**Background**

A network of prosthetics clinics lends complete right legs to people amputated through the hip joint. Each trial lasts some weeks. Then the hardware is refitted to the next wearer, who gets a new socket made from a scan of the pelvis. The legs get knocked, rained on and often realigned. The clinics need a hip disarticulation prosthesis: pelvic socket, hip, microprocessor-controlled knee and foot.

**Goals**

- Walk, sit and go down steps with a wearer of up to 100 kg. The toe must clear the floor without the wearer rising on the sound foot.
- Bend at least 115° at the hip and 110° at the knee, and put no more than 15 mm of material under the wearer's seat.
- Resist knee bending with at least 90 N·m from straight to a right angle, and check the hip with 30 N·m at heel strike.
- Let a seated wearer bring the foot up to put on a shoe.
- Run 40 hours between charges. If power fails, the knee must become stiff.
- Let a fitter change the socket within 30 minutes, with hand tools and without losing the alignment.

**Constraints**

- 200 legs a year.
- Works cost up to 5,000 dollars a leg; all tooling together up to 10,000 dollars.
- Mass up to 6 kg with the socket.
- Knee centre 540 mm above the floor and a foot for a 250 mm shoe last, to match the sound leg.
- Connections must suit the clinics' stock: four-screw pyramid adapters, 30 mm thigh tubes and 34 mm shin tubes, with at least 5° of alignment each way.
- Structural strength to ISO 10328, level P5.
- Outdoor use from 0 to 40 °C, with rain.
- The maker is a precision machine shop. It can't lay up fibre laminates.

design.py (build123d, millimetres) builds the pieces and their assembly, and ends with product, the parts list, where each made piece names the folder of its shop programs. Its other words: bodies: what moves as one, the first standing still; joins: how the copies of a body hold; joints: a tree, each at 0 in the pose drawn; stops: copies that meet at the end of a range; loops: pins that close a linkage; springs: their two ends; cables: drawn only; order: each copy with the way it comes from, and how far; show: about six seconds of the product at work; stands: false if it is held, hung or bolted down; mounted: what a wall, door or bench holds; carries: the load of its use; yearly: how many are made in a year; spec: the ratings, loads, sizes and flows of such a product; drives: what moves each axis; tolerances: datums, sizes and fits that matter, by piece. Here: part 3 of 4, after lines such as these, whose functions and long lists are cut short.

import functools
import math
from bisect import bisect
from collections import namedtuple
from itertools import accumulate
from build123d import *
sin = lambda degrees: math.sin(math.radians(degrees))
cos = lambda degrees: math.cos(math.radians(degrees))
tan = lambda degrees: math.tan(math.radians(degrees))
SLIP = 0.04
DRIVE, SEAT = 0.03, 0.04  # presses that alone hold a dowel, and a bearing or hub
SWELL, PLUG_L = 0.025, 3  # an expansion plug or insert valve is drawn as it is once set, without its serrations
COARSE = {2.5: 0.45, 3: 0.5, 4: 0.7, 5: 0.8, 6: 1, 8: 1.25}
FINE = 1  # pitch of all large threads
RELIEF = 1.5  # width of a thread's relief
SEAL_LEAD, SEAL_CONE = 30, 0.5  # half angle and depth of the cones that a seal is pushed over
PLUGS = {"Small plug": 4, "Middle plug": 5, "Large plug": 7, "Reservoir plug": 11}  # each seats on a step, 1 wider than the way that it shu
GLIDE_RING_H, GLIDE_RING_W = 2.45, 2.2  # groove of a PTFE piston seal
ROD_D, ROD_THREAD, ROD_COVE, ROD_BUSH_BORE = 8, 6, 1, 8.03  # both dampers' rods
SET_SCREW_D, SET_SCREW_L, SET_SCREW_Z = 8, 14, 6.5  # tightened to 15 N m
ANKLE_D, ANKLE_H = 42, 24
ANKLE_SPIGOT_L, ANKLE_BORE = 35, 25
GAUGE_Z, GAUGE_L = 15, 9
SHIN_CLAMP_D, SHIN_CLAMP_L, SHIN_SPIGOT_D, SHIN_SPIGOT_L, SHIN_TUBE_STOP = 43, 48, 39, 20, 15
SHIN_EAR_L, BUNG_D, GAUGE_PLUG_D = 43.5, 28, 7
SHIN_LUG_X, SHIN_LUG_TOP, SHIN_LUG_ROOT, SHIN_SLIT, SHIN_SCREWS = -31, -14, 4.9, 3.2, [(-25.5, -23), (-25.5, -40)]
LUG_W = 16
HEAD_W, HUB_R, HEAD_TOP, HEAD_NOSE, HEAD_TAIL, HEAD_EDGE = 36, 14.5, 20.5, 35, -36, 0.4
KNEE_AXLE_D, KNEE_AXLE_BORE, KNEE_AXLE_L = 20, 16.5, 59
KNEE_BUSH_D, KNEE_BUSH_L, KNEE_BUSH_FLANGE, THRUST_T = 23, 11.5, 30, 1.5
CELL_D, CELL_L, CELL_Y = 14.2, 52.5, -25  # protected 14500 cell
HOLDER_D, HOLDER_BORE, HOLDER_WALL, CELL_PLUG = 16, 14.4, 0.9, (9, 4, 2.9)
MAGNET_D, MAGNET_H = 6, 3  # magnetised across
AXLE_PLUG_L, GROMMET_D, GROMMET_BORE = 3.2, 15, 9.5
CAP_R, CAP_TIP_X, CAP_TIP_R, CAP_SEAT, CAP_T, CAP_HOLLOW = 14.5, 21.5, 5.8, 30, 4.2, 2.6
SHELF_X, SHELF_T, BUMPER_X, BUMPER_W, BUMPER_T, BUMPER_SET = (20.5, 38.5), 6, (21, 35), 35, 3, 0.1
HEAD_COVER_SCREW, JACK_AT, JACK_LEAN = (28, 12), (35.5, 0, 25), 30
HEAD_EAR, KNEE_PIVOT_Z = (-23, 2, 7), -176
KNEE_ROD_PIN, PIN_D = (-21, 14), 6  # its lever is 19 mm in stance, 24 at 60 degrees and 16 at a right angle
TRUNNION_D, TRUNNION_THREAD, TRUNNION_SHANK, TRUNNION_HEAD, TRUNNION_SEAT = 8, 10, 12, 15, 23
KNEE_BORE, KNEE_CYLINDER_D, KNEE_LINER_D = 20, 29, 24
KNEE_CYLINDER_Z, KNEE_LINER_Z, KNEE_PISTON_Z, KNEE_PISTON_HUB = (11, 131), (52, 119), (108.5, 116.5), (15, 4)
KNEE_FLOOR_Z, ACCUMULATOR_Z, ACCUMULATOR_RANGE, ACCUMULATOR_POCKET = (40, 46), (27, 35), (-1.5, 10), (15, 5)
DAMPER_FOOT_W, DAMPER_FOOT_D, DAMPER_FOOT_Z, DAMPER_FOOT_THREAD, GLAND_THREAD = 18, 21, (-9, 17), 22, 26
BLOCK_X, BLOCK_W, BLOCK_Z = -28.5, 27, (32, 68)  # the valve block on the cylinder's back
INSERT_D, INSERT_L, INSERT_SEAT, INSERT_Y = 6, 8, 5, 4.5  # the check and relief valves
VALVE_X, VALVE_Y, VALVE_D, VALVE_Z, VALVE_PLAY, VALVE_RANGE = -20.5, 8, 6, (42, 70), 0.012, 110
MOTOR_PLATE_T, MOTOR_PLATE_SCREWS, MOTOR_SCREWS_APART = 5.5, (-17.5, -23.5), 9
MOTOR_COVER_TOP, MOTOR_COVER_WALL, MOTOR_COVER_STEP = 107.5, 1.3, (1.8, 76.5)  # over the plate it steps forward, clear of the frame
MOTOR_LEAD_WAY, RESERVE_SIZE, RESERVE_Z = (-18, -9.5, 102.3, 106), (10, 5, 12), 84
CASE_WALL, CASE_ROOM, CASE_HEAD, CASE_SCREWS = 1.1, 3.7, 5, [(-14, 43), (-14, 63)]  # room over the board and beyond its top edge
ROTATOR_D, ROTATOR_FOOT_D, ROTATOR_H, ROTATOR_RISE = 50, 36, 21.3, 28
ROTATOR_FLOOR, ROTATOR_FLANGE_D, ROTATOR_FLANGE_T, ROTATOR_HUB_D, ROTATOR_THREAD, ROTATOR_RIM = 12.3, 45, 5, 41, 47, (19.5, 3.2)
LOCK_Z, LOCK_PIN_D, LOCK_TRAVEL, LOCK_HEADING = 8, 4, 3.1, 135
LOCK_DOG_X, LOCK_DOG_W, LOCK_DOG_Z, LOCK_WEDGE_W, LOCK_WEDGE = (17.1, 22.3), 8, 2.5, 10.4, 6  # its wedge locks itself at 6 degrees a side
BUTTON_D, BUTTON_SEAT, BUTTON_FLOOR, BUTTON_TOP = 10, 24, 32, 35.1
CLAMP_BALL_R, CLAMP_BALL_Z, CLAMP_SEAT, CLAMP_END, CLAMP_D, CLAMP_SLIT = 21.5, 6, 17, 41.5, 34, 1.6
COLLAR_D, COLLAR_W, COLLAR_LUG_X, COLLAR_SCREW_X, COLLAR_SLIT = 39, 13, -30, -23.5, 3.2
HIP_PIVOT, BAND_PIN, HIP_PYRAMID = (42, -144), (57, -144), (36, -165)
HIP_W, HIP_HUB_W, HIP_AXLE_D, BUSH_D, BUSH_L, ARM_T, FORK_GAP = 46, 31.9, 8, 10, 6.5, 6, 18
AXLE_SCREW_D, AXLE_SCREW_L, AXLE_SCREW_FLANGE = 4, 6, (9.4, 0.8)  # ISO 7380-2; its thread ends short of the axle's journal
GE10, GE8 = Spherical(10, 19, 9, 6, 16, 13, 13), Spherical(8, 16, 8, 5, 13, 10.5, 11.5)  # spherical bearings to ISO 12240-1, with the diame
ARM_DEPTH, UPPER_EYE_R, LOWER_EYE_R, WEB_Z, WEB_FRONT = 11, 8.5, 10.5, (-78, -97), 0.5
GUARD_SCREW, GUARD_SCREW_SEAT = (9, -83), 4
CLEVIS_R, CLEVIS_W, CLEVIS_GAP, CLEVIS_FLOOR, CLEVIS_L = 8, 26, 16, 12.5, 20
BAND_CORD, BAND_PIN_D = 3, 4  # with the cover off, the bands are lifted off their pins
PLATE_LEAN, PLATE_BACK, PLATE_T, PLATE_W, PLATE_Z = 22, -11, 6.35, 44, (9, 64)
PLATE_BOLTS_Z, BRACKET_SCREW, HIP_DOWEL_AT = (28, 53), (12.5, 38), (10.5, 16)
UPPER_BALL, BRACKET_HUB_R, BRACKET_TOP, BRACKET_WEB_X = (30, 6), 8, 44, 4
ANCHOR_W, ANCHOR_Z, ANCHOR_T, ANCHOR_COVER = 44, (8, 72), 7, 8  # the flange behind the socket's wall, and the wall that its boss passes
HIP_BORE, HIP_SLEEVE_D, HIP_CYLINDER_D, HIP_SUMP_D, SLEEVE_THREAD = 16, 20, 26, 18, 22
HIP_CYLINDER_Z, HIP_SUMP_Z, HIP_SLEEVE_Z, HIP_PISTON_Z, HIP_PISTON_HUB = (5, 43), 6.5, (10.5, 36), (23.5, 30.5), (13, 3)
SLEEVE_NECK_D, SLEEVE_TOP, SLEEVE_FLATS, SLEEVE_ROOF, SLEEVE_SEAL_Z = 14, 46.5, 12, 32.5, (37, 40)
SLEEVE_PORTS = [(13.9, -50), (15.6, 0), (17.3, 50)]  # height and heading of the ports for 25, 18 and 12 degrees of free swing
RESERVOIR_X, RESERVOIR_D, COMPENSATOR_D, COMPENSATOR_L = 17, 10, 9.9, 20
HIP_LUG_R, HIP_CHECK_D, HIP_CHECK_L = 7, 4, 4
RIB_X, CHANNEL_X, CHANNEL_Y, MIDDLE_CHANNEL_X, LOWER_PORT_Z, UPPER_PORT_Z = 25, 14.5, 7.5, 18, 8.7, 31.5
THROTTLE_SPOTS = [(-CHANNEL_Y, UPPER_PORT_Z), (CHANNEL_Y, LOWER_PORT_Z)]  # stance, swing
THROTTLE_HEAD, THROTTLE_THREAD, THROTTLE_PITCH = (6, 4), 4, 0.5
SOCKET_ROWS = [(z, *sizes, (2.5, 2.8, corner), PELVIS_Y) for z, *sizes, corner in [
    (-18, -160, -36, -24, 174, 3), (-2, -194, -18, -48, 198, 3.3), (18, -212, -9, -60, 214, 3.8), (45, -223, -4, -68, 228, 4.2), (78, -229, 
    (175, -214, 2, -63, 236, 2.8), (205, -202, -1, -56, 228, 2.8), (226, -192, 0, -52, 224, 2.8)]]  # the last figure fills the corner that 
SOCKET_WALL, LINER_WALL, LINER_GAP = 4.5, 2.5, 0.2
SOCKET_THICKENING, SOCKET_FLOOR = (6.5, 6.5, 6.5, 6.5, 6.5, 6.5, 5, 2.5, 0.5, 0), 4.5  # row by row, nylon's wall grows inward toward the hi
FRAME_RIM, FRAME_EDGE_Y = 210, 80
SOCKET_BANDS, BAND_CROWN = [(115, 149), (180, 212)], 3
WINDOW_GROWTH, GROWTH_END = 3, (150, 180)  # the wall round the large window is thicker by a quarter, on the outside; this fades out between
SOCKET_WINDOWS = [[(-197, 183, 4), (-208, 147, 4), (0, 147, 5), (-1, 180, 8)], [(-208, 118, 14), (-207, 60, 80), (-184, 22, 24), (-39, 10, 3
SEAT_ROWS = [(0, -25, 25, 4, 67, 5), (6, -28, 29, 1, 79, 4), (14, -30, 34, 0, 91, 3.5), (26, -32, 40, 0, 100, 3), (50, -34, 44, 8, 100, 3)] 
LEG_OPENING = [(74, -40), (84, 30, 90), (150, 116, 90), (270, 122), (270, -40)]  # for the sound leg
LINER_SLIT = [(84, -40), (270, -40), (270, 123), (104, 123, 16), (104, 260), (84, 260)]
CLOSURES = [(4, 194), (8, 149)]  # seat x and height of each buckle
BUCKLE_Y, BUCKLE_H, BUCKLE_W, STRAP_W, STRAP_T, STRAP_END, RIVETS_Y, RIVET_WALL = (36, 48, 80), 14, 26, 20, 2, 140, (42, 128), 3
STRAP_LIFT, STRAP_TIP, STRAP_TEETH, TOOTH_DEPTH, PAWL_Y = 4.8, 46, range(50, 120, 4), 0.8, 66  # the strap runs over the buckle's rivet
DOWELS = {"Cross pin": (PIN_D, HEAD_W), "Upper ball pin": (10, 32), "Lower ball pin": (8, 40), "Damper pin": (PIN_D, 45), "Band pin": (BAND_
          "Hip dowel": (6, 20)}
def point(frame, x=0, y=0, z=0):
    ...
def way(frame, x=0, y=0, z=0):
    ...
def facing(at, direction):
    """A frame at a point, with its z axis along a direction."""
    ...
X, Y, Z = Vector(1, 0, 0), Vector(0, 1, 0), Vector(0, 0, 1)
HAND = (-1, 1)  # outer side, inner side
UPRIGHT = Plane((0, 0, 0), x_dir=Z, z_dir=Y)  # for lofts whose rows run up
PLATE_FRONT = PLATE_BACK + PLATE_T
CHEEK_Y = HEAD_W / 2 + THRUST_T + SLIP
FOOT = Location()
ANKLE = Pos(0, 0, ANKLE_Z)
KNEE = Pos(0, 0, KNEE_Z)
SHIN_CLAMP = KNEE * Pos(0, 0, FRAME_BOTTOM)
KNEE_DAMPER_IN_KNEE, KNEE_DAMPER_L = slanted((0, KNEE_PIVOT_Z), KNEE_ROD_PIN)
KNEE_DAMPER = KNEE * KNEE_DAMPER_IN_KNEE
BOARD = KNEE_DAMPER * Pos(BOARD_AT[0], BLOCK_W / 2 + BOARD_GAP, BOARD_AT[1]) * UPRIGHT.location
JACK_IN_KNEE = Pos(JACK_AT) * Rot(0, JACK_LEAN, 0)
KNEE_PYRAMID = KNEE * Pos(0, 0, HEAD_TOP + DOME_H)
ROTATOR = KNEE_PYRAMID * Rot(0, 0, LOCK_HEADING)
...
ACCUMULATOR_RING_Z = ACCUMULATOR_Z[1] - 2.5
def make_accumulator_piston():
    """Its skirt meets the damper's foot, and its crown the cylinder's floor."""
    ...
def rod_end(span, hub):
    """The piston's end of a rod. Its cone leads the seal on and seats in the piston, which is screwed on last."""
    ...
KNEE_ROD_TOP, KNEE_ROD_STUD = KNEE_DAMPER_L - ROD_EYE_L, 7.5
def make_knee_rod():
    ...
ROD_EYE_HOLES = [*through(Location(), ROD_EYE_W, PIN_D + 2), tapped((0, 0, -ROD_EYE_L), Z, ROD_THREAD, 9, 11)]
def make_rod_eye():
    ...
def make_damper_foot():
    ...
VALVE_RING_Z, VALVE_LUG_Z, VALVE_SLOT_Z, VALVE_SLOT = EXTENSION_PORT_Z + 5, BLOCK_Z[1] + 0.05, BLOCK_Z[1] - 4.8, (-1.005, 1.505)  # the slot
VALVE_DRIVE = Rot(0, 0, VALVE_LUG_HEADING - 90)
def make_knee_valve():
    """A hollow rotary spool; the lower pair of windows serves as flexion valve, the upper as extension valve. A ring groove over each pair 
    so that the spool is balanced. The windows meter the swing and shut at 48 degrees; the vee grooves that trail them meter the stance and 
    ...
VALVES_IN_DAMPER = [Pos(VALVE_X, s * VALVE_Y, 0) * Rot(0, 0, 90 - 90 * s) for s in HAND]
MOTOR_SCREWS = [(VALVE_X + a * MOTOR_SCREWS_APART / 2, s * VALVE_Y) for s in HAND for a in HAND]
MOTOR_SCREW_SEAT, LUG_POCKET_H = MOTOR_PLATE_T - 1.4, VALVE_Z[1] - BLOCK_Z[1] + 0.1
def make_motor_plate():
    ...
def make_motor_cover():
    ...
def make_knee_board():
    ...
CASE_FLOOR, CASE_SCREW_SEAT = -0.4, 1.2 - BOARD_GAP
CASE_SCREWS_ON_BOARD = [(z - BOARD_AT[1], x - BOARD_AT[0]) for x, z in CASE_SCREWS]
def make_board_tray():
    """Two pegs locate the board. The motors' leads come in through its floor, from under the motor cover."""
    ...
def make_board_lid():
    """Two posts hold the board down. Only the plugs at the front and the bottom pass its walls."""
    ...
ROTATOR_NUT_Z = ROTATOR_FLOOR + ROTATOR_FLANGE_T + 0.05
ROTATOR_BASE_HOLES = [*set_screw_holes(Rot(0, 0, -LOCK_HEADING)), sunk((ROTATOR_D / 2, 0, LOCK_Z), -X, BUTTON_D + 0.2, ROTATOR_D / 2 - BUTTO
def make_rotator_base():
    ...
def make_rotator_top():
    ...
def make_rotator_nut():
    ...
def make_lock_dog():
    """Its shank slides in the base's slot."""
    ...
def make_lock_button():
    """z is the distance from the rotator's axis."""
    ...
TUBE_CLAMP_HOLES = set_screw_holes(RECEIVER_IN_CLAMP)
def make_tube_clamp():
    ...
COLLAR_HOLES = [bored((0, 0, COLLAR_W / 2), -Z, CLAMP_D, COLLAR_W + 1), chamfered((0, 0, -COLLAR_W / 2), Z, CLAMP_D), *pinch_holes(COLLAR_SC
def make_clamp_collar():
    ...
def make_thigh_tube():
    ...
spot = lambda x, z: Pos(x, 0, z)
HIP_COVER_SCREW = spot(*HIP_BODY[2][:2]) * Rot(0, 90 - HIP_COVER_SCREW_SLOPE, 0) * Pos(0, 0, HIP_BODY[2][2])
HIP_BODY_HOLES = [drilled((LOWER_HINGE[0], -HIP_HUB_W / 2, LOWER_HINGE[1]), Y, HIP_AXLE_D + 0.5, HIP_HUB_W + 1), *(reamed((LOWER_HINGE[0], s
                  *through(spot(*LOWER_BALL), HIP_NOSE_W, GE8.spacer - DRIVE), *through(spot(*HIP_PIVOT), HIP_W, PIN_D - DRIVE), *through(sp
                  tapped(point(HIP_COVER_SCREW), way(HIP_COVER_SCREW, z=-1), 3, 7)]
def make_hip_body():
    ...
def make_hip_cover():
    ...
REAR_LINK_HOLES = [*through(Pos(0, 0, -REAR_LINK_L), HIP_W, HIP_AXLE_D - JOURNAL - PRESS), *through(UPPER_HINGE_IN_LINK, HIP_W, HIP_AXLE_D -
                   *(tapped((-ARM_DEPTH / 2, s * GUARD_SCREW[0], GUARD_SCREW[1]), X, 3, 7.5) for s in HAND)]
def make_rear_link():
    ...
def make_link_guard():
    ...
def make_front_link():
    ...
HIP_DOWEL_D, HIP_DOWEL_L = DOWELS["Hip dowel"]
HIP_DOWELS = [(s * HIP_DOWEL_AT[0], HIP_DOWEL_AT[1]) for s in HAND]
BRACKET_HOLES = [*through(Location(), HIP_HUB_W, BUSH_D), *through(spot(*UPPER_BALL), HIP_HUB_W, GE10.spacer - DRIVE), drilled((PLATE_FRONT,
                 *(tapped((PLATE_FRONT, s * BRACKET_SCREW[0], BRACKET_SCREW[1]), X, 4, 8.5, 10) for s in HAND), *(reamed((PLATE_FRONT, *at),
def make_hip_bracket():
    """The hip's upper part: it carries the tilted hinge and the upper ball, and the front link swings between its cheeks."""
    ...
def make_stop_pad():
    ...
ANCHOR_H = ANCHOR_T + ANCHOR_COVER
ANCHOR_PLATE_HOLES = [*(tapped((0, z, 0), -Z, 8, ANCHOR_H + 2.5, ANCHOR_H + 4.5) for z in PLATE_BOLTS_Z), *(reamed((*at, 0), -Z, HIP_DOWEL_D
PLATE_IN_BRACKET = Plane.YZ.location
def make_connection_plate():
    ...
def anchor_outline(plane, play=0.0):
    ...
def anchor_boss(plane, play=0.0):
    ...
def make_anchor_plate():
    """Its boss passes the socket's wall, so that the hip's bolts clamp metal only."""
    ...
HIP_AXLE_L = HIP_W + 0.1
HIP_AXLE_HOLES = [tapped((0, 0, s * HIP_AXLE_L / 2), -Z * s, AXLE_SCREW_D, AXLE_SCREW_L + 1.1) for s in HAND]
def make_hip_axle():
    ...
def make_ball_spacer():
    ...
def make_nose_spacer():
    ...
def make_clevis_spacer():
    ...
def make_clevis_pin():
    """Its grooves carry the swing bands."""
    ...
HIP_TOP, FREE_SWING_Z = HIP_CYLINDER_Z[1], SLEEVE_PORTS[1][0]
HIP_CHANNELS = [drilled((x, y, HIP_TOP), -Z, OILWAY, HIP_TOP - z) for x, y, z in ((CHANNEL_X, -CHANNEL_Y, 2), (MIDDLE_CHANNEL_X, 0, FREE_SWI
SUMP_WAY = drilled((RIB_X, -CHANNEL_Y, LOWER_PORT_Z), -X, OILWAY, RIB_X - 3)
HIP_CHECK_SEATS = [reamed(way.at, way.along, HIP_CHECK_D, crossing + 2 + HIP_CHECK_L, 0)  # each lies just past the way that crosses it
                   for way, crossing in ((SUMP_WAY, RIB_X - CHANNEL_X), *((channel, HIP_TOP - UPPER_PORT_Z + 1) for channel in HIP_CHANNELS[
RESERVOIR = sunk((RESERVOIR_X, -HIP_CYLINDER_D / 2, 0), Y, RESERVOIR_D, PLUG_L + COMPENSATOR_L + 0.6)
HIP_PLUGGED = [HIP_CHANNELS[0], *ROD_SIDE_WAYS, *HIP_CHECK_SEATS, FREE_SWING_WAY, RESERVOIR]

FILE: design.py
THROTTLE_NECK_X, THROTTLE_FLOOR_X = RIB_X - THROTTLE_HEAD[1], CHANNEL_X - 1.5  # the tapping drill's point forms the needle's seat
THROTTLE_BORES = [h for at in THROTTLE_SPOTS for h in (drilled((RIB_X, *at), -X, 2, RIB_X - 3), reamed((RIB_X, *at), -X, THROTTLE_HEAD[0], THROTTLE_HEAD[1] + 0.7, 0.5),
                                                       tapped((RIB_X, *at), -X, THROTTLE_THREAD, RIB_X - CHANNEL_X - 0.5, RIB_X - THROTTLE_FLOOR_X, THROTTLE_PITCH))]
HIP_CYLINDER_BORES = [bored((0, 0, HIP_TOP), -Z, HIP_SLEEVE_D, HIP_TOP - HIP_SLEEVE_Z[0], 0), sunk((0, 0, HIP_SLEEVE_Z[0]), -Z, HIP_SUMP_D, HIP_SLEEVE_Z[0] - HIP_SUMP_Z),
                      *threaded_mouth((0, 0, HIP_TOP), -Z, SLEEVE_THREAD, 5, HIP_SLEEVE_D)]
HIP_CYLINDER_HOLES = [*through(Location(), HIP_CYLINDER_D, PIN_D + 2), *HIP_CHANNELS, *THROTTLE_BORES, SUMP_WAY, *HIP_PLUGGED[1:], *map(plug_seat, HIP_PLUGGED)]


def hip_cylinder_side():
    r = HIP_CYLINDER_D / 2
    return belt([(0, 0, HIP_LUG_R), (RESERVOIR_X, 0, RIB_X - RESERVOIR_X), (RIB_X, HIP_TOP, 0), (-r, HIP_TOP, 0), (-r, HIP_CYLINDER_Z[0], 0)])


def make_hip_cylinder():
    r = HIP_CYLINDER_D / 2
    with BuildPart() as cylinder:
        extrude(belt([(0, 0, r), (RIB_X - 1.5, 1.5 - r, 1.5), (RIB_X - 1.5, r - 1.5, 1.5)], level(HIP_TOP)), -60)
        extrude(hip_cylinder_side(), r, both=True, mode=Mode.INTERSECT)
        drill([*HIP_CYLINDER_BORES, *HIP_CYLINDER_HOLES])
    return cylinder.part


SLEEVE_RING_Z, WAIST_RING_Z = HIP_SLEEVE_Z[1] - 1.7, UPPER_PORT_Z - 5
SLEEVE_HOLES = [drilled((*polar(HIP_SLEEVE_D / 2 + 0.5, a), z), polar(-1, a), 1.5, 3.5) for z, a in [*SLEEVE_PORTS, (UPPER_PORT_Z, 0), (UPPER_PORT_Z, 180)]]
SLEEVE_FLATS_Z = HIP_TOP + 0.5


def make_ported_sleeve():
    """With the cover off and the nut eased, the flats on its neck turn one of three ports to the middle channel. The ring at its waist keeps the rod side from that channel; its neck is the rod's bush."""
    (z0, z1), bore, r, rod, neck = HIP_SLEEVE_Z, HIP_BORE / 2, (HIP_SLEEVE_D - SLIP) / 2, ROD_BUSH_BORE / 2, SLEEVE_NECK_D / 2
    with BuildPart() as sleeve:
        revolve(turned([(bore, z0 + SEAL_CONE_L, 0), (bore + SEAL_CONE, z0, 0), (r, z0), *ring_groove(2 * r, 1, WAIST_RING_Z), *groove(r, r - 0.7, UPPER_PORT_Z - 1.4, UPPER_PORT_Z + 1.1), *ring_groove(2 * r, 1.5, SLEEVE_RING_Z),
                        (r, z1), (neck, z1), (neck, SLEEVE_TOP), (rod, SLEEVE_TOP), *groove(rod, rod + 1.25, *SLEEVE_SEAL_Z[::-1]), (rod, SLEEVE_ROOF, 0), (bore, SLEEVE_ROOF)]), Axis.Z)
        drill(SLEEVE_HOLES)
        for s in HAND:
            extrude(oblong(-neck - 1, neck + 1, s * SLEEVE_FLATS / 2, s * (neck + 1), level(SLEEVE_FLATS_Z)), 5, mode=Mode.SUBTRACT)
    return sleeve.part


SLEEVE_NUT_HOLES = [drilled((0, s * 8.7, HIP_TOP), -Z, 2, 2) for s in HAND]  # for a pin spanner
SLEEVE_THREAD_Z = HIP_TOP - 3.5


def make_sleeve_nut():
    """Clamps the sleeve once it is set."""
    bore, nose, r = SLEEVE_NECK_D / 2 + 0.05, HIP_SLEEVE_D / 2 - 0.2, SLEEVE_THREAD / 2
    with BuildPart() as nut:
        revolve(turned([(bore, HIP_SLEEVE_Z[1]), (nose, HIP_SLEEVE_Z[1]), (nose, SLEEVE_THREAD_Z), (r, SLEEVE_THREAD_Z), (r, HIP_TOP), (bore, HIP_TOP)]), Axis.Z)
        drill(SLEEVE_NUT_HOLES)
    return nut.part


def make_hip_piston():
    return piston(HIP_BORE, HIP_PISTON_Z, HIP_PISTON_HUB)


CLEVIS_ROOT, CLEVIS_FILLET = HIP_DAMPER_L - CLEVIS_L, 0.8
CLEVIS_HOLES = through(Pos(0, 0, HIP_DAMPER_L), CLEVIS_W, GE8.spacer - DRIVE)


def hip_rod_profile(head):
    """The rod, with a head of that radius."""
    return turned([*rod_end(HIP_PISTON_Z, HIP_PISTON_HUB), (ROD_R, CLEVIS_ROOT, CLEVIS_FILLET), (head, CLEVIS_ROOT, 0), (head, HIP_DAMPER_L + CLEVIS_R, 0), (0, HIP_DAMPER_L + CLEVIS_R)])


def clevis_side():
    return belt([(0, HIP_DAMPER_L, CLEVIS_R), (-CLEVIS_R, 0, 0), (CLEVIS_R, 0, 0)])


def clevis_gap():
    return oblong(-CLEVIS_GAP / 2, CLEVIS_GAP / 2, HIP_DAMPER_L - CLEVIS_FLOOR, HIP_DAMPER_L + 20, Plane.YZ, 3.3)


def make_hip_rod():
    """Rod and clevis are one piece."""
    with BuildPart() as rod:
        revolve(hip_rod_profile(CLEVIS_W), Axis.Z)
        extrude(clevis_side(), CLEVIS_W / 2, both=True, mode=Mode.INTERSECT)
        extrude(clevis_gap(), CLEVIS_W, both=True, mode=Mode.SUBTRACT)
        drill(CLEVIS_HOLES)
    return rod.part


THROTTLE_RING_Z, THROTTLE_KEY, THROTTLE_THREAD_X = RIB_X - 2.2, (2, 2), (CHANNEL_X + 1.8, THROTTLE_NECK_X - RELIEF)
THROTTLE_HOLES = [drilled((0, 0, RIB_X), -Z, THROTTLE_KEY[0], THROTTLE_KEY[1] + 0.5)]


def make_throttle():
    """A slender needle, one turn from shut; z is the distance from the damper's axis. Its O-ring lies outside the thread, and keeps the setting."""
    (start, end), head, r, tip = THROTTLE_THREAD_X, THROTTLE_HEAD[0] - SLIP, THROTTLE_THREAD / 2, CHANNEL_X - 3.5
    with BuildPart() as throttle:
        revolve(turned([(0, tip), (0.88, tip, 0), (1.06, tip + 3, 0), (1.06, start), (r, start), *groove(r, r - 0.4, end, THROTTLE_NECK_X)[:3], (head / 2, THROTTLE_NECK_X), *ring_groove(head, 1, THROTTLE_RING_Z),
                        (head / 2, RIB_X), (0, RIB_X)]), Axis.Z)
        drill(THROTTLE_HOLES)
        hex_socket(*THROTTLE_KEY, RIB_X)
    return throttle.part


def make_compensator():
    return make_tube(COMPENSATOR_D, 0, COMPENSATOR_L)


# ---- Socket


def closure_pads(y0, y1, rivet_y, lift, room):
    """Adds a flat seat for each buckle or strap, hollows the piece, and sinks the rivets' inner heads."""
    for x, z in CLOSURES:
        extrude(oblong(y0, y1, z - BUCKLE_W / 2, z + BUCKLE_W / 2, frontal(x + lift), 4), -22)
    add(room, mode=Mode.SUBTRACT)
    drill([sunk((x + lift - 30, rivet_y, z), X, d, depth) for x, z in CLOSURES for d, depth in ((8, 30 - RIVET_WALL), (4.2, 31))])


def socket_room(wall, past=1.0):
    rows = [(z + SOCKET_FLOOR * (k == 0), back + more / 2, front - more, outer + more, far, n[:2], mid) for k, ((z, back, front, outer, far, n, mid), more) in enumerate(zip(SOCKET_ROWS, SOCKET_THICKENING))]
    return body(rows, wall, start=0, past=past, at=UPRIGHT)


def socket_skin():
    """The frame's outside, with its two raised bands."""
    grown = lambda z: WINDOW_GROWTH * min(1, max(0, (GROWTH_END[1] - z) / (GROWTH_END[1] - GROWTH_END[0])))
    crown = lambda z: grown(z) + sum(BAND_CROWN * sin(180 * (z - low) / (high - low)) for low, high in SOCKET_BANDS if low < z < high)
    rows = [(z, back - crown(z), min(front + crown(z), CLOSURES[1][0] - 0.5), outer - crown(z), far, n, mid) for z, back, front, outer, far, n, mid in laid(SOCKET_ROWS, 0, 0, None, 0, step=7)]
    return Solid.make_loft([UPRIGHT * section(*r, 0) for r in rows])


def make_socket_frame():
    with BuildPart() as frame:
        add(socket_skin())
        add(BRACKET_IN_HIP * body([(PLATE_BACK - depth, *sizes) for depth, *sizes in SEAT_ROWS[::-1]]))
        extrude(BRACKET_IN_HIP * oblong(-30, 30, -40, 120, frontal(PLATE_BACK)), 30, mode=Mode.SUBTRACT)
        closure_pads(BUCKLE_Y[0] - 1, FRAME_EDGE_Y + 5, RIVETS_Y[0], 0, socket_room(SOCKET_WALL))
        extrude(outline([(FRAME_EDGE_Y, -40), (300, -40), (300, 260), (-100, 260), (-100, FRAME_RIM), (FRAME_EDGE_Y, FRAME_RIM, 8)], Plane.YZ), 300, both=True, mode=Mode.SUBTRACT)
        extrude(outline(LEG_OPENING, Plane.YZ), 300, both=True, mode=Mode.SUBTRACT)
        for window in SOCKET_WINDOWS:
            extrude(socket_window(window), 200, mode=Mode.SUBTRACT)
        extrude(BRACKET_IN_HIP * anchor_outline(frontal(PLATE_BACK - ANCHOR_COVER), 0.2), -60, mode=Mode.SUBTRACT)
        extrude(BRACKET_IN_HIP * anchor_boss(frontal(PLATE_BACK), 0.2), -ANCHOR_H, mode=Mode.SUBTRACT)
    return frame.part


def socket_window(corners):
    """The windows open to the side and a little to the front."""
    return Pos(-110, 20, 0) * Rot(0, 0, 12) * Pos(110, 0, 0) * outline(corners)


def make_socket_liner():
    outside = SOCKET_WALL + LINER_GAP
    with BuildPart() as liner:
        add(socket_room(outside))
        closure_pads(RIVETS_Y[1] - 13, STRAP_END, RIVETS_Y[1], STRAP_LIFT, socket_room(outside + LINER_WALL, past=2))
        extrude(outline(LEG_OPENING, Plane.YZ), 300, both=True, mode=Mode.SUBTRACT)
        extrude(outline(LINER_SLIT, frontal(-60)), 100, mode=Mode.SUBTRACT)
    return liner.part


# ---- Bought parts


def screw(profile, key):
    with BuildPart() as part:
        revolve(outline(profile), Axis.Z)
        hex_socket(key, key * 0.55, profile[-1][1])
    return part.part


def shank(d, length):
    return [(0, -length), (0.4 * d, -length), (d / 2, 0.1 * d - length)]


def make_cap_screw(d, length):
    head, key = {1.6: (3, 1.5), 2.5: (4.5, 2), 5: (8.5, 4), 8: (13, 6)}[d]
    return screw([*shank(d, length), (d / 2, 0), (head / 2, 0), (head / 2, 0.9 * d), (head / 2 - 0.1 * d, d), (0, d)], key)


def make_button_screw(d, length):
    head, key = {2.5: (4.7, 1.5), 3: (5.7, 2), 8: (14, 5)}[d]
    return screw([*shank(d, length), (d / 2, 0), (head / 2, 0), (head / 2, 0.08 * d), 0.6 * head, (0.4 * d, 0.55 * d), (0, 0.55 * d)], key)


def make_axle_screw():
    """A button head with a flange, which reaches over the axle's end onto the rear link."""
    d, (flange, rim) = AXLE_SCREW_D, AXLE_SCREW_FLANGE
    return screw([*shank(d, AXLE_SCREW_L), (d / 2, 0), (flange / 2, 0), (flange / 2, rim, 0.5), (0.9 * d, rim), 1.2 * d, (0.4 * d, 0.55 * d), (0, 0.55 * d)], 2.5)


def make_countersunk_screw(d, length):
    return screw([*shank(d, length), (d / 2, -0.62 * d), (1.12 * d, 0), (0, 0)], {4: 2.5, 5: 3}[d])


def make_set_screw():
    return screw([*shank(SET_SCREW_D, SET_SCREW_L), (SET_SCREW_D / 2, 0), (0, 0)], 4)


def make_dowel(d, length):
    """ISO 8734: a lead of 15 degrees at one end, a radius at the other."""
    r, lead_in = d / 2, {4: 0.63, 5: 0.8, 6: 1.2, 8: 1.6, 10: 2}[d]
    with BuildPart() as dowel:
        revolve(outline([(0, 0), (r - lead_in * tan(15), 0), (r, lead_in), (r, length, 0.08 * d), (0, length)]), Axis.Z)
    return dowel.part


def make_plug(d):
    with BuildPart() as plug:
        revolve(turned([(0, 0), ((d + SWELL) / 2, 0), ((d + SWELL) / 2, PLUG_L), (0, PLUG_L)]), Axis.Z)
    return plug.part


def make_insert_valve(d, length):
    """Its nose stands on the step of its hole."""
    bore, r = 0.2 * d, (d + SWELL) / 2
    with BuildPart() as valve:
        revolve(outline([(bore, -length), (r, -length), (r, -0.6), (r - 0.35, 0), (bore, 0)]), Axis.Z)
    return valve.part


def make_rivet(d, grip):
    with BuildPart() as rivet:
        revolve(outline([(0, -grip - 0.6 * d), d, (0.875 * d, -grip), (d / 2, -grip), (d / 2, 0), (0.875 * d, 0), d, (0, 0.6 * d)]), Axis.Z)
    return rivet.part


def make_o_ring(bore, cord):
    with BuildPart() as ring:
        Torus((bore + cord) / 2, cord / 2)
    return ring.part


def make_rod_seal():
    with BuildPart() as seal:
        revolve(outline([(4.1, 4), (3.85, 0.6), (4.4, 0), (5.5, 1.8), (6.6, 0), (7.15, 0.6), (6.9, 4)]), Axis.Z)
    return seal.part


def make_glide_ring(bore):
    """The PTFE ring and the O-ring under it, as one."""
    with BuildPart() as ring:
        revolve(oblong(bore / 2 - GLIDE_RING_H - 0.1, bore / 2 + 0.05, -1, 1, Plane.XZ, 0.4), Axis.Z)
    return ring.part


def make_flanged_bush(d, outside, length, flange):
    """length: under the flange."""
    bore, wall = d / 2 + 0.005, (outside - d) / 2
    with BuildPart() as bush:
        revolve(outline([(bore, wall, 0.3), (bore, -length), (outside / 2 - 0.2, -length), (outside / 2, 0.6 - length), (outside / 2, 0), (flange / 2, 0), (flange / 2, wall)]), Axis.Z)
    return bush.part


def make_ball_race(bearing):
    with BuildPart() as race:
        Cylinder(bearing.outside / 2, bearing.ring)
        Sphere(bearing.ball / 2 + 0.02, mode=Mode.SUBTRACT)
    return race.part


def make_ball(bearing):
    with BuildPart() as ball:
        Sphere(bearing.ball / 2)
        Cylinder(bearing.ball, bearing.width, mode=Mode.INTERSECT)
        Cylinder(bearing.bore / 2, bearing.ball, mode=Mode.SUBTRACT)
    return ball.part


def make_swing_band():
    r = (BAND_PIN_D + BAND_CORD) / 2
    with BuildPart() as band:
        sweep(disc(BAND_CORD, level(BAND_L / 2), (r, 0)), belt([(0, 0, r), (0, BAND_L, r)]).outer_wire())
    return band.part


def make_valve_motor():
    """The case of an N20 gear motor: gearbox, can, encoder board and magnet."""
    with BuildPart() as motor:
        extrude(oblong(-6, 6, -5, 5), -9)
        with BuildSketch(level(-9)):
            Circle(6)
            Rectangle(13, 10, mode=Mode.INTERSECT)
        extrude(amount=-15)
        extrude(disc(4), 0.8)
        extrude(disc(5, level(-24)), -2)
        extrude(oblong(-6, 6, -5, 5, level(-26)), -1)
        extrude(disc(7, level(-27)), -3)
        drill([sunk((0, 0, 1), -Z, 3.06, 5.6), *(sunk((s * MOTOR_SCREWS_APART / 2, 0, 0), -Z, 1.6, 2.2) for s in HAND)])
    return motor.part


def make_motor_shaft():
    with BuildPart() as shaft:
        extrude(disc(3, level(-4.5)), 14.5)
        extrude(oblong(-2, 2, 1, 2, level(1)), 10, mode=Mode.SUBTRACT)
    return shaft.part


def make_cell():
    with BuildPart() as cell:
        revolve(oblong(0, CELL_D / 2, 0, CELL_L, Plane.XZ), Axis.Z)
        fillet(cell.edges().filter_by(GeomType.CIRCLE), 1.2)
    return cell.part


def make_block(length, width, height):
    with BuildPart() as block:
        extrude(oblong(-length / 2, length / 2, -width / 2, width / 2, r=0.4), height)
    return block.part

def make_gauge_plug():
    """Plug and socket, mated; the socket's collar lies under the bung."""
    r = GAUGE_PLUG_D / 2
    with BuildPart() as plug:
        revolve(turned([(0, -20), (r - 1.5, -20), (r, -14), (r, -2), (r + 1, -2), (r + 1, 0), (r, 0), (r, BUNG_SIZES[2] + 0.6), (0, BUNG_SIZES[2] + 0.6)]), Axis.Z)
    return plug.part


def make_angle_sensor():
    with BuildPart() as sensor:
        extrude(disc(14), -1)
        extrude(oblong(-2.5, 2.5, -2, 2), -2.4)
    return sensor.part


def make_strain_gauge():
    with BuildPart() as gauge:
        revolve(Rot(0, 0, -15) * oblong(ANKLE_BORE / 2 - 0.4, ANKLE_BORE / 2 - 0.03, GAUGE_Z, GAUGE_Z + GAUGE_L, Plane.XZ), Axis.Z, 30)
    return gauge.part


def make_charging_socket():
    with BuildPart() as jack:
        revolve(outline([(0, -12), (4, -12), (4, 0), (5.1, 0), (5.1, 1.5), (2.5, 1.5), (2.5, -6), (0, -6)]), Axis.Z)
        with Locations((0, 0, -13)):
            with GridLocations(2, 2, 2, 2):
                Cylinder(0.35, 2)
    return jack.part


def make_socket_cap():
    """It stands clear of the cover, and is pulled by its tab."""
    with BuildPart() as cap:
        revolve(outline([(0, -2), (2.55, -2), (2.55, 1.5), (5.1, 1.5), (5.1, 4, 1), (0, 4)]), Axis.Z)
        extrude(oblong(-3, 3, -13, 0, level(2.5), 2.5), 1.5)
    return cap.part


def strap_tooth(y, play=0.0):
    """The gap of one tooth, seen from above; its steep face bears on the pawl."""
    top = STRAP_LIFT + STRAP_T
    return outline([(top - TOOTH_DEPTH + play, y), (top + 0.2, y), (top + 0.2, y + 3.5 - 3 * play)], Plane.XY)


def make_buckle():
    """A ratchet buckle: a base with a tail for its rivet, and a lever whose pawl stands in the strap's way."""
    tail, y0, y1 = BUCKLE_Y
    with BuildPart() as buckle:
        extrude(outline([(0, y0), (BUCKLE_H - 4, y0, 2.5), (BUCKLE_H, y0 + 14, 10), (BUCKLE_H, y1, 5), (0, y1)], Plane.XY), BUCKLE_W / 2, both=True)
        fillet([e for f in buckle.faces().filter_by(Axis.Z) for e in f.edges() if e.center().X > 0.1], 2)
        extrude(oblong(tail, y0 + 4, -9, 9, Plane.YZ, 3), STRAP_T)
        extrude(oblong(STRAP_LIFT, STRAP_LIFT + STRAP_T + 0.1, -STRAP_W / 2 - 0.1, STRAP_W / 2 + 0.1, flank(y1)), y1 - y0, mode=Mode.SUBTRACT)
        extrude(strap_tooth(PAWL_Y, 0.1), STRAP_W / 2 - 3.3, both=True)
        drill([sunk((0, RIVETS_Y[0], 0), X, 4.2, 3)])
    return buckle.part


def make_ladder_strap():
    with BuildPart() as strap:
        extrude(oblong(STRAP_TIP, STRAP_END, -STRAP_W / 2, STRAP_W / 2, frontal(STRAP_LIFT), 5), STRAP_T)
        extrude([strap_tooth(y) for y in STRAP_TEETH], STRAP_W / 2 - 3, both=True, mode=Mode.SUBTRACT)
        drill([sunk((0, RIVETS_Y[1], 0), X, 4.2, 8)])
    return strap.part


# ---- Places of the small parts


def across(frame, y=0.0, s=1):
    """On the frame's y axis at s * y, with z pointing to that side."""
    return frame * Pos(0, s * y, 0) * Rot(-90 * s, 0, 0)


def dowel_at(frame, name):
    """Centred on the frame's y axis, its lead toward the inner side."""
    return across(frame, -DOWELS[name][1] / 2, -1)


def in_hole(frame, hole, depth=0.0):
    """At a depth in a hole, with z pointing inward."""
    return frame * facing(hole.at + hole.along * depth, hole.along)


def plugs(name):
    """The places of all plugs of one size, the knee's first."""
    return [in_hole(frame, h) for frame, ways in ((KNEE_DAMPER, [*KNEE_WAYS, KNEE_CHECK_WAY]), (HIP_DAMPER, HIP_PLUGGED)) for h in ways if plug_seat(h).d == PLUGS[name]]


FLIP = Rot(180, 0, 0)
RECEIVERS = [ANKLE, KNEE_PYRAMID, ROTATOR_TOP, UPPER_CLAMP * RECEIVER_IN_CLAMP]
COLLARS = [clamp * Pos(0, 0, CLAMP_END - COLLAR_W / 2) for clamp in (LOWER_CLAMP, UPPER_CLAMP)]
SET_SCREWS = [place for receiver in RECEIVERS for place in set_screws(receiver)]
CLAMP_SCREWS = [*(across(SHIN_CLAMP * spot(x, z), LUG_W / 2) for x, z in SHIN_SCREWS), *(across(collar * spot(COLLAR_SCREW_X, 0), LUG_W / 2, -1) for collar in COLLARS)]
COVER_SCREWS = [*(KNEE * Pos(HEAD_COVER_SCREW[0], s * HEAD_COVER_SCREW[1], HEAD_TOP + 2) for s in HAND), HIP * HIP_COVER_SCREW * Pos(0, 0, 2)]
GUARD_SCREWS = [REAR_LINK * Pos(-ARM_DEPTH / 2 - GUARD_SCREW_SEAT, s * GUARD_SCREW[0], GUARD_SCREW[1]) * Rot(0, -90, 0) for s in HAND]
MOTOR_COVER_SCREW = across(KNEE_DAMPER * spot(*CASE_SCREWS[1]), BLOCK_W / 2 + MOTOR_COVER_WALL + 0.1, -1)
MOTOR_PLATE = KNEE_DAMPER * Pos(0, 0, BLOCK_Z[1])
VALVES = [KNEE_DAMPER * place for place in VALVES_IN_DAMPER]
MOTORS = [place * Pos(0, 0, BLOCK_Z[1] + MOTOR_PLATE_T) for place in VALVES]
RESERVE = KNEE_DAMPER * Pos(VALVE_X, 5 - VALVE_Y + RESERVE_SIZE[1] / 2, RESERVE_Z)
THROTTLES = [HIP_DAMPER * Pos(0, *at) * Rot(0, 90, 0) for at in THROTTLE_SPOTS]
RELIEF_VALVE, *KNEE_CHECKS = (in_hole(KNEE_DAMPER, h, h.depth) for h in (*FLOOR_SEATS, KNEE_CHECK_WAY))
HIP_CHECKS = [in_hole(HIP_DAMPER, h, h.depth) for h in HIP_CHECK_SEATS]
HINGES = [BRACKET, LOWER_AXLE]
RACES = [across(FRONT_LINK * Pos(eye)) for eye in LINK_EYES]
PLATE = BRACKET * spot(PLATE_BACK, 0) * PLATE_IN_BRACKET
CLOSURE_PLACES = [HIP * spot(x, z) for x, z in CLOSURES]
RIVETS = [place * Pos(lift, y, 0) * Rot(0, 90, 0) for y, lift in zip(RIVETS_Y, (STRAP_T, STRAP_LIFT + STRAP_T)) for place in CLOSURE_PLACES]
LOCK = ROTATOR * Pos(0, 0, LOCK_Z) * Rot(0, 90, 0)
JACK = KNEE * JACK_IN_KNEE
BUNG = SHIN_CLAMP * Pos(0, 0, SHIN_TUBE_STOP)
CELL_PLUG_Y = CELL_Y + CELL_L + 1.6

if __name__ == "__main__":
    tube_clamp, collar, cap, trunnion, valve, bumper = make_tube_clamp(), make_clamp_collar(), make_axle_cap(), make_trunnion(), make_knee_valve(), make_knee_bumper()
    throttle, hip_axle, band, set_screw, rivet = make_throttle(), make_hip_axle(), make_swing_band(), make_set_screw(), make_rivet(4, STRAP_T + RIVET_WALL)
    bush, knee_bush = make_flanged_bush(HIP_AXLE_D, BUSH_D, BUSH_L, 15), make_flanged_bush(KNEE_AXLE_D, KNEE_BUSH_D, KNEE_BUSH_L - THRUST_T, KNEE_BUSH_FLANGE)
    assembly = Compound(children=[
        FOOT * make_foot_shell(),  # Foot shell-1
        FOOT * make_carbon_foot(),  # Carbon foot-1
        *[place * set_screw for place in SET_SCREWS],  # Set screw
        ANKLE * make_ankle_receiver(),  # Ankle receiver-1
        *[ANKLE * Rot(0, 0, turn) * make_strain_gauge() for turn in (0, 180)],  # Strain gauge
        ANKLE * Pos(0, 0, ANKLE_H) * make_shin_tube(),  # Shin tube-1
        SHIN_CLAMP * make_shin_clamp(),  # Shin clamp-1
        BUNG * make_shin_bung(),  # Shin bung-1
        BUNG * make_gauge_plug(),  # Gauge plug-1
        *[place * make_cap_screw(5, 16) for place in CLAMP_SCREWS],  # Clamp screw
        KNEE * make_knee_frame(),  # Knee frame-1
        *[across(KNEE, -CHEEK_Y, -s) * knee_bush for s in HAND],  # Knee bush
        *[across(KNEE, CAP_SEAT, s) * cap for s in HAND],  # Axle cap
        across(KNEE, CAP_SEAT + CAP_HOLLOW, -1) * make_angle_sensor(),  # Angle sensor-1
        *[KNEE * turn * Pos(0, 0, SHELF_T / 2) * bumper for turn in (Location(), FLIP)],  # Knee bumper
        *[across(KNEE * spot(0, KNEE_PIVOT_Z), 0, s) * trunnion for s in HAND],  # Trunnion
        KNEE * make_knee_head(),  # Knee head-1
        KNEE * make_head_cover(),  # Head cover-1
        *[place * make_button_screw(3, 8) for place in COVER_SCREWS],  # Cover screw
        JACK * make_charging_socket(),  # Charging socket-1
        JACK * make_socket_cap(),  # Socket cap-1
        across(KNEE, -KNEE_AXLE_L / 2) * make_knee_axle(),  # Knee axle-1
        across(KNEE, KNEE_AXLE_L / 2 - AXLE_PLUG_L, -1) * make_magnet_holder(),  # Magnet holder-1
        across(KNEE, KNEE_AXLE_L / 2 - MAGNET_H, -1) * make_tube(MAGNET_D, 0, MAGNET_H),  # Magnet-1
        across(KNEE, CAP_SEAT) * make_cell_holder(),  # Cell holder-1
        across(KNEE, CELL_Y) * make_cell(),  # Cell-1
        across(KNEE, CELL_Y + CELL_L) * make_cell_grommet(),  # Cell grommet-1
        across(KNEE, CELL_PLUG_Y) * make_block(*CELL_PLUG),  # Cell plug-1
        dowel_at(KNEE * spot(*KNEE_ROD_PIN), "Cross pin") * make_dowel(*DOWELS["Cross pin"]),  # Cross pin-1
        KNEE_DAMPER * make_knee_cylinder(),  # Knee cylinder-1
        KNEE_DAMPER * make_knee_liner(),  # Knee liner-1
        KNEE_DAMPER * make_knee_gland(),  # Knee gland-1
        KNEE_DAMPER * Pos(0, 0, GLAND_RING_Z) * make_o_ring(21, 1.5),  # Gland ring-1
        KNEE_DAMPER * Pos(0, 0, ROD_SEAL_Z + 0.4) * make_rod_seal(),  # Rod seal-1
        KNEE_DAMPER * Pos(0, 0, KNEE_LINER_Z[1]) * make_rod_guide(),  # Rod guide-1
        KNEE_DAMPER * make_knee_piston(),  # Knee piston-1
        KNEE_DAMPER * Pos(0, 0, sum(KNEE_PISTON_Z) / 2) * make_glide_ring(KNEE_BORE),  # Knee piston seal-1
        KNEE_DAMPER * Pos(0, 0, KNEE_FLOOR_Z[1]) * make_extension_spring(),  # Extension spring-1
        KNEE_DAMPER * make_accumulator_piston(),  # Accumulator piston-1
        KNEE_DAMPER * Pos(0, 0, ACCUMULATOR_RING_Z) * make_o_ring(17, 1.5),  # Accumulator ring-1
        KNEE_DAMPER * Pos(0, 0, KNEE_CYLINDER_Z[0]) * make_accumulator_spring(),  # Accumulator spring-1
        KNEE_DAMPER * make_knee_rod(),  # Knee rod-1
        KNEE_DAMPER * Pos(0, 0, KNEE_DAMPER_L) * make_rod_eye(),  # Rod eye-1
        *[across(place, y) * make_tube(PIN_D + 2, PIN_D + 0.04, 10) for place, y in ((KNEE * spot(*KNEE_ROD_PIN), -5), (HIP_DAMPER, -HIP_CYLINDER_D / 2), (HIP_DAMPER, HIP_CYLINDER_D / 2 - 10))],  # Plain bush
        KNEE_DAMPER * make_damper_foot(),  # Damper foot-1
        *[across(place, width / 2, s) * bush for place, width in ((KNEE_DAMPER, DAMPER_FOOT_W), *((hinge, HIP_HUB_W) for hinge in HINGES)) for s in HAND],  # Flanged bush
        *[place * valve for place in VALVES],  # Knee valve
        *[place * Pos(0, 0, VALVE_RING_Z) * make_o_ring(4, 1) for place in VALVES],  # Valve ring
        *[place * make_insert_valve(INSERT_D, INSERT_L) for place in KNEE_CHECKS],  # Knee check valve
        RELIEF_VALVE * make_insert_valve(INSERT_D, INSERT_L),  # Relief valve-1
        *[place * make_plug(PLUGS["Small plug"]) for place in plugs("Small plug")],  # Small plug
        *[place * make_plug(PLUGS["Middle plug"]) for place in plugs("Middle plug")],  # Middle plug
        *[place * make_plug(PLUGS["Large plug"]) for place in plugs("Large plug")],  # Large plug
        in_hole(HIP_DAMPER, RESERVOIR) * make_plug(PLUGS["Reservoir plug"]),  # Reservoir plug-1
        MOTOR_PLATE * make_motor_plate(),  # Motor plate-1
        *[place * FLIP * make_valve_motor() for place in MOTORS],  # Valve motor
        *[place * VALVE_DRIVE * FLIP * make_motor_shaft() for place in MOTORS],  # Motor shaft
        *[MOTOR_PLATE * Pos(x, y, MOTOR_SCREW_SEAT) * FLIP * make_cap_screw(1.6, 3) for x, y in MOTOR_SCREWS],  # Motor screw
        *[MOTOR_PLATE * Pos(x, 0, MOTOR_PLATE_T) * make_cap_screw(2.5, 10) for x in MOTOR_PLATE_SCREWS],  # Motor plate screw
        RESERVE * make_block(*RESERVE_SIZE),  # Reserve capacitor-1
        KNEE_DAMPER * make_motor_cover(),  # Motor cover-1
        MOTOR_COVER_SCREW * make_button_screw(2.5, 6),  # Motor cover screw-1
        BOARD * make_board_tray(),  # Board tray-1
        *[BOARD * Pos(*at, CASE_SCREW_SEAT) * make_button_screw(2.5, 6) for at in CASE_SCREWS_ON_BOARD],  # Board screw
        BOARD * make_knee_board(),  # Knee board-1
        BOARD * make_board_lid(),  # Board lid-1
        ROTATOR * make_rotator_base(),  # Rotator base-1
        ROTATOR_TOP * make_rotator_top(),  # Rotator top-1
        ROTATOR * make_rotator_nut(),  # Rotator nut-1
        ROTATOR * make_lock_dog(),  # Lock dog-1
        LOCK * Pos(0, 0, LOCK_DOG_X[0]) * make_dowel(*DOWELS["Lock pin"]),  # Lock pin-1
        LOCK * make_lock_button(),  # Lock button-1
        LOCK * Pos(0, 0, BUTTON_SEAT) * make_lock_spring(),  # Lock spring-1
        *[place * tube_clamp for place in (LOWER_CLAMP, UPPER_CLAMP)],  # Tube clamp
        *[place * collar for place in COLLARS],  # Clamp collar
        LOWER_CLAMP * Pos(0, 0, CLAMP_SEAT) * make_thigh_tube(),  # Thigh tube-1
        HIP * make_hip_body(),  # Hip body-1
        HIP * make_hip_cover(),  # Hip cover-1
        REAR_LINK * make_rear_link(),  # Rear link-1
        REAR_LINK * make_link_guard(),  # Link guard-1
        *[place * make_button_screw(3, 10) for place in GUARD_SCREWS],  # Guard screw
        FRONT_LINK * make_front_link(),  # Front link-1
        RACES[0] * make_ball_race(GE10),  # Upper ball race-1
        across(UPPER_BALL_AT) * make_ball(GE10),  # Upper ball-1
        *[place * make_ball_race(GE8) for place in RACES[1:]],  # Ball race
        *[across(place) * make_ball(GE8) for place in (LOWER_BALL_AT, CLEVIS)],  # Ball
        *[across(UPPER_BALL_AT, 0, s) * make_ball_spacer() for s in HAND],  # Ball spacer
        *[across(LOWER_BALL_AT, 0, s) * make_nose_spacer() for s in HAND],  # Nose spacer
        *[across(CLEVIS, 0, s) * make_clevis_spacer() for s in HAND],  # Clevis spacer
        dowel_at(UPPER_BALL_AT, "Upper ball pin") * make_dowel(*DOWELS["Upper ball pin"]),  # Upper ball pin-1
        dowel_at(LOWER_BALL_AT, "Lower ball pin") * make_dowel(*DOWELS["Lower ball pin"]),  # Lower ball pin-1
        dowel_at(HIP_DAMPER, "Damper pin") * make_dowel(*DOWELS["Damper pin"]),  # Damper pin-1
        *[across(HIP * spot(*BAND_PIN), HIP_CYLINDER_D / 2 + 0.3, s) * make_dowel(*DOWELS["Band pin"]) for s in HAND],  # Band pin
        *[HIP * BAND_IN_HIP * Pos(0, s * BAND_Y, 0) * band for s in HAND],  # Swing band
        *[across(hinge) * hip_axle for hinge in HINGES],  # Hip axle
        *[across(hinge, HIP_AXLE_L / 2, s) * make_axle_screw() for hinge in HINGES for s in HAND],  # Axle screw
        HIP_DAMPER * make_hip_cylinder(),  # Hip cylinder-1
        HIP_DAMPER * make_ported_sleeve(),  # Ported sleeve-1
        HIP_DAMPER * make_sleeve_nut(),  # Sleeve nut-1
        HIP_DAMPER * Pos(0, 0, SLEEVE_RING_Z) * make_o_ring(17, 1.5),  # Sleeve ring-1
        HIP_DAMPER * Pos(0, 0, SLEEVE_SEAL_Z[0] + 1) * make_o_ring(ROD_D, 1.5),  # Hip rod ring-1
        HIP_DAMPER * Pos(0, 0, SLEEVE_SEAL_Z[1] - 1) * make_tube(ROD_D + 2.5, ROD_D, 1),  # Back-up ring-1
        HIP_DAMPER * Pos(0, 0, WAIST_RING_Z) * make_o_ring(18, 1),  # Waist ring-1
        HIP_DAMPER * make_hip_piston(),  # Hip piston-1
        HIP_DAMPER * Pos(0, 0, sum(HIP_PISTON_Z) / 2) * make_glide_ring(HIP_BORE),  # Hip piston seal-1
        HIP_DAMPER * make_hip_rod(),  # Hip rod-1
        across(CLEVIS) * make_clevis_pin(),  # Clevis pin-1
        in_hole(HIP_DAMPER, RESERVOIR, PLUG_L + 0.3) * make_compensator(),  # Compensator-1
        *[place * throttle for place in THROTTLES],  # Throttle
        *[place * Pos(0, 0, THROTTLE_RING_Z) * make_o_ring(4, 1) for place in THROTTLES],  # Throttle ring
        *[place * make_insert_valve(HIP_CHECK_D, HIP_CHECK_L) for place in HIP_CHECKS],  # Hip check valve
        BRACKET * make_hip_bracket(),  # Hip bracket-1
        BRACKET * STOP_IN_BRACKET * make_stop_pad(),  # Stop pad-1
        PLATE * make_connection_plate(),  # Connection plate-1
        *[PLATE * Pos(*at, (PLATE_T - HIP_DOWEL_L) / 2) * make_dowel(*DOWELS["Hip dowel"]) for at in HIP_DOWELS],  # Hip dowel
        *[PLATE * Pos(s * BRACKET_SCREW[0], BRACKET_SCREW[1], 0) * FLIP * make_countersunk_screw(4, 14) for s in HAND],  # Bracket screw

        BRACKET * spot(BRACKET_WEB_X, PLATE_BOLTS_Z[0]) * Rot(0, 90, 0) * make_button_screw(8, 30),  # Lower hip bolt-1
        BRACKET * spot(PLATE_FRONT, PLATE_BOLTS_Z[1]) * Rot(0, 90, 0) * make_cap_screw(8, 20),  # Upper hip bolt-1
        PLATE * make_anchor_plate(),  # Anchor plate-1
        HIP * make_socket_frame(),  # Socket frame-1
        HIP * make_socket_liner(),  # Socket liner-1
        *[place * make_buckle() for place in CLOSURE_PLACES],  # Buckle
        *[place * make_ladder_strap() for place in CLOSURE_PLACES],  # Ladder strap
        *[place * rivet for place in RIVETS],  # Rivet
    ])

# ---- The product


def copies(*names):
    """Copy names: "Pin" is Pin-1, and ("Pin", 2, 4) is Pin-2 to Pin-4."""
    return [f"{name}-{k}" for name, first, last in ((n, 1, 1) if isinstance(n, str) else (n[0], n[1], n[-1]) for n in names) for k in range(first, last + 1)]


def made(material, finish, **more):
    return {"material": material, "finish": finish, **more}


def bought(name, material, finish, grams, **more):
    return {"bought": name, "material": material, "finish": finish, "grams": grams, **more}


def male(d, z0, z1, pitch=None):
    return {"male": True, "d": d, "pitch": pitch or COARSE.get(d, FINE), "from": [0, 0, z0], "to": [0, 0, z1]}


def female(holes):
    return [{"male": False, "d": h.thread, "pitch": h.pitch, "from": h.at, "to": h.at + h.along * h.length} for h in holes if h.thread]


def rod_thread(span, hub):
    """The thread at a rod's piston end."""
    return male(ROD_THREAD, span[0] - hub[1], span[1] - ROD_CONE_L - COVE_W)


def put(names, frame=None, direction=None, travel=40, **more):
    """A step of the assembly: the copies come from a direction of the frame."""
    step = {"put": [names] if isinstance(names, str) else names, **more}
    return {**step, "from": way(frame, *direction), "travel": travel} if frame else step


def each(name, places, first=1, sense=1, travel=25):
    """One step for each copy, which comes in along its own z axis."""
    return [put(f"{name}-{first + k}", place, Z * sense, travel) for k, place in enumerate(places)]


def both(name, frame, first=1, travel=30):
    """One copy from each side."""
    return [put(f"{name}-{first + k}", frame, Y * s, travel) for k, s in enumerate(HAND)]


def group(name, *steps):
    return {"group": name, "steps": list(steps)}


def joined(how, base, *names):
    return [[name, base, how] for name in copies(*names)]


def hinge(name, on, moves, frame, axis, **more):
    return {"name": name, "type": "hinge", "on": on, "moves": moves, "at": point(frame), "axis": way(frame, *axis), **more}


def slide(name, on, moves, frame, axis, **more):
    return {**hinge(name, on, moves, frame, axis, **more), "type": "slide"}


def displaced(flexion):
    """How far the rod's volume has pushed the accumulator at a knee angle."""
    x, z = KNEE_ROD_PIN
    length = math.dist((x * cos(flexion) - z * sin(flexion), x * sin(flexion) + z * cos(flexion)), (0, KNEE_PIVOT_Z))
    return round((KNEE_DAMPER_L - length) * (ROD_D / KNEE_BORE) ** 2, 1)


def lead(d, *through):
    """A cable through (body, frame, point) or (body, frame, point, direction)."""
    return {"d": d, "finish": "black rubber", "through": [[name, point(frame, *at), *(way(frame, *w) for w in heading)] for name, frame, at, *heading in through]}


ALLOY, STAINLESS, HARD_STAINLESS, BRONZE, TEMPERED = "aluminium 7075-T6", "stainless steel 303", "stainless steel 420", "phosphor bronze", "alloy steel 42CrMo4"
TITANIUM = "titanium grade 5"
PALE, GREY, BLACK, SILVER, DARK = "#cfd2d6 paint", "#6b6d70 plastic", "#17171a paint", "aluminium", "#2c2d31 plastic"
UPPER_BEARING, BEARING = "spherical plain bearing GE10C, 8.6 kN dynamic, 21 kN static", "spherical plain bearing GE8C, 5.8 kN dynamic, 14 kN static"
GEAR_MOTOR, RATCHET = "N20 gear motor with Hall encoder, 3 V, 100 rpm, 0.6 A stall", "ratchet buckle with 20 mm ladder strap"

MADE = {
    "Foot shell": made("rubber", "#d2a27c plastic"),  # cast polyurethane elastomer
    "Ankle receiver": made(TITANIUM, "stainless steel", threads=female(ANKLE_HOLES)),
    "Shin tube": made(ALLOY, SILVER),
    "Shin clamp": made(ALLOY, SILVER, threads=female(SHIN_CLAMP_HOLES)),
    "Shin bung": made("rubber EPDM", "black rubber"),
    "Knee frame": made("aluminium A356", "#55534f paint"),  # heat-treated to T6 at the foundry
    "Axle cap": made("PA12", "#c3c6c9 plastic"),
    "Knee bumper": made("rubber", "black rubber"),  # polyurethane of 95 Shore A
    "Trunnion": made(HARD_STAINLESS, "stainless steel", threads=[male(TRUNNION_THREAD, TRUNNION_Z[1], TRUNNION_Z[2] - RELIEF)]),
    "Knee head": made(ALLOY, SILVER, threads=female(KNEE_HEAD_HOLES)),
    "Head cover": made("PA12", "#ecedef plastic"),
    "Knee axle": made(HARD_STAINLESS, "stainless steel"),
    "Magnet holder": made(ALLOY, SILVER),
    "Cell holder": made("PA12", DARK),
    "Cell grommet": made("rubber EPDM", "black rubber"),
    "Knee cylinder": made(ALLOY, SILVER, threads=female([*KNEE_CYLINDER_BORES, *KNEE_CYLINDER_HOLES])),
    "Knee liner": made(HARD_STAINLESS, "stainless steel"),
    "Knee gland": made(ALLOY, SILVER, threads=[male(GLAND_THREAD, GLAND_THREAD_Z, KNEE_CYLINDER_Z[1])]),
    "Rod guide": made(BRONZE, "bronze"),
    "Knee piston": made(BRONZE, "bronze", threads=female(piston_holes(KNEE_PISTON_Z, KNEE_PISTON_HUB))),
    "Extension spring": made("spring steel", "steel"),
    "Accumulator piston": made(ALLOY, SILVER),
    "Accumulator spring": made("stainless steel 304", "stainless steel"),
    "Knee rod": made(HARD_STAINLESS, "chrome", threads=[rod_thread(KNEE_PISTON_Z, KNEE_PISTON_HUB), male(ROD_THREAD, KNEE_ROD_TOP + COVE_W, KNEE_ROD_TOP + KNEE_ROD_STUD)]),
    "Rod eye": made(BRONZE, "bronze", threads=female(ROD_EYE_HOLES)),
    "Damper foot": made(ALLOY, SILVER, threads=[male(DAMPER_FOOT_THREAD, KNEE_CYLINDER_Z[0] + RELIEF, DAMPER_FOOT_Z[1])]),
    "Knee valve": made(HARD_STAINLESS, "stainless steel"),
    "Motor plate": made(ALLOY, SILVER),
    "Motor cover": made("PA12", DARK),
    "Board tray": made("PA12", DARK),
    "Knee board": made("FR4", "green plastic"),
    "Board lid": made("PA12", DARK),
    "Rotator base": made(ALLOY, "#d9d5c8 paint", threads=[*female(ROTATOR_BASE_HOLES), {**male(ROTATOR_THREAD, ROTATOR_H, ROTATOR_NUT_Z + 1.1), "male": False}]),
    "Rotator top": made(HARD_STAINLESS, "stainless steel"),
    "Rotator nut": made(BRONZE, "nickel", threads=[male(ROTATOR_THREAD, ROTATOR_NUT_Z, ROTATOR_H)]),
    "Lock dog": made(HARD_STAINLESS, "stainless steel"),
    "Lock button": made(ALLOY, BLACK),
    "Lock spring": made("stainless steel 304", "stainless steel"),
    "Tube clamp": made(TITANIUM, "chrome", threads=female(TUBE_CLAMP_HOLES)),
    "Clamp collar": made(ALLOY, BLACK, threads=female(COLLAR_HOLES)),
    "Thigh tube": made(ALLOY, SILVER),
    "Hip body": made(ALLOY, PALE, threads=female(HIP_BODY_HOLES)),
    "Hip cover": made("PA12", GREY),
    "Rear link": made(ALLOY, PALE, threads=female(REAR_LINK_HOLES)),
    "Link guard": made("PA12", GREY),
    "Front link": made(TITANIUM, "chrome"),
    "Ball spacer": made(STAINLESS, "stainless steel"),
    "Nose spacer": made(STAINLESS, "stainless steel"),
    "Clevis spacer": made(STAINLESS, "stainless steel"),
    "Hip axle": made(HARD_STAINLESS, "stainless steel", threads=female(HIP_AXLE_HOLES)),
    "Hip cylinder": made(ALLOY, SILVER, threads=female([*HIP_CYLINDER_BORES, *HIP_CYLINDER_HOLES])),
    "Ported sleeve": made(BRONZE, "bronze"),
    "Sleeve nut": made(STAINLESS, "stainless steel", threads=[male(SLEEVE_THREAD, SLEEVE_THREAD_Z, HIP_TOP)]),
    "Hip piston": made(STAINLESS, "stainless steel", threads=female(piston_holes(HIP_PISTON_Z, HIP_PISTON_HUB))),
    "Hip rod": made(TEMPERED, "chrome", threads=[rod_thread(HIP_PISTON_Z, HIP_PISTON_HUB)]),
    "Clevis pin": made(HARD_STAINLESS, "stainless steel"),
    "Compensator": made("foam", "black rubber"),  # closed-cell nitrile
    "Throttle": made(STAINLESS, "stainless steel", threads=[male(THROTTLE_THREAD, *THROTTLE_THREAD_X, THROTTLE_PITCH)]),
    "Hip bracket": made(ALLOY, "#626468 paint", threads=female(BRACKET_HOLES)),
    "Stop pad": made("rubber", "black rubber"),  # polyurethane of 60 Shore D
    "Connection plate": made("aluminium 6061-T6", "#5a504c paint"),
    "Anchor plate": made(ALLOY, SILVER, threads=female(ANCHOR_PLATE_HOLES)),
    "Socket frame": made("PA12", "#2b292b paint"),
    "Socket liner": made("PA12", "#5c5d62 plastic"),
}
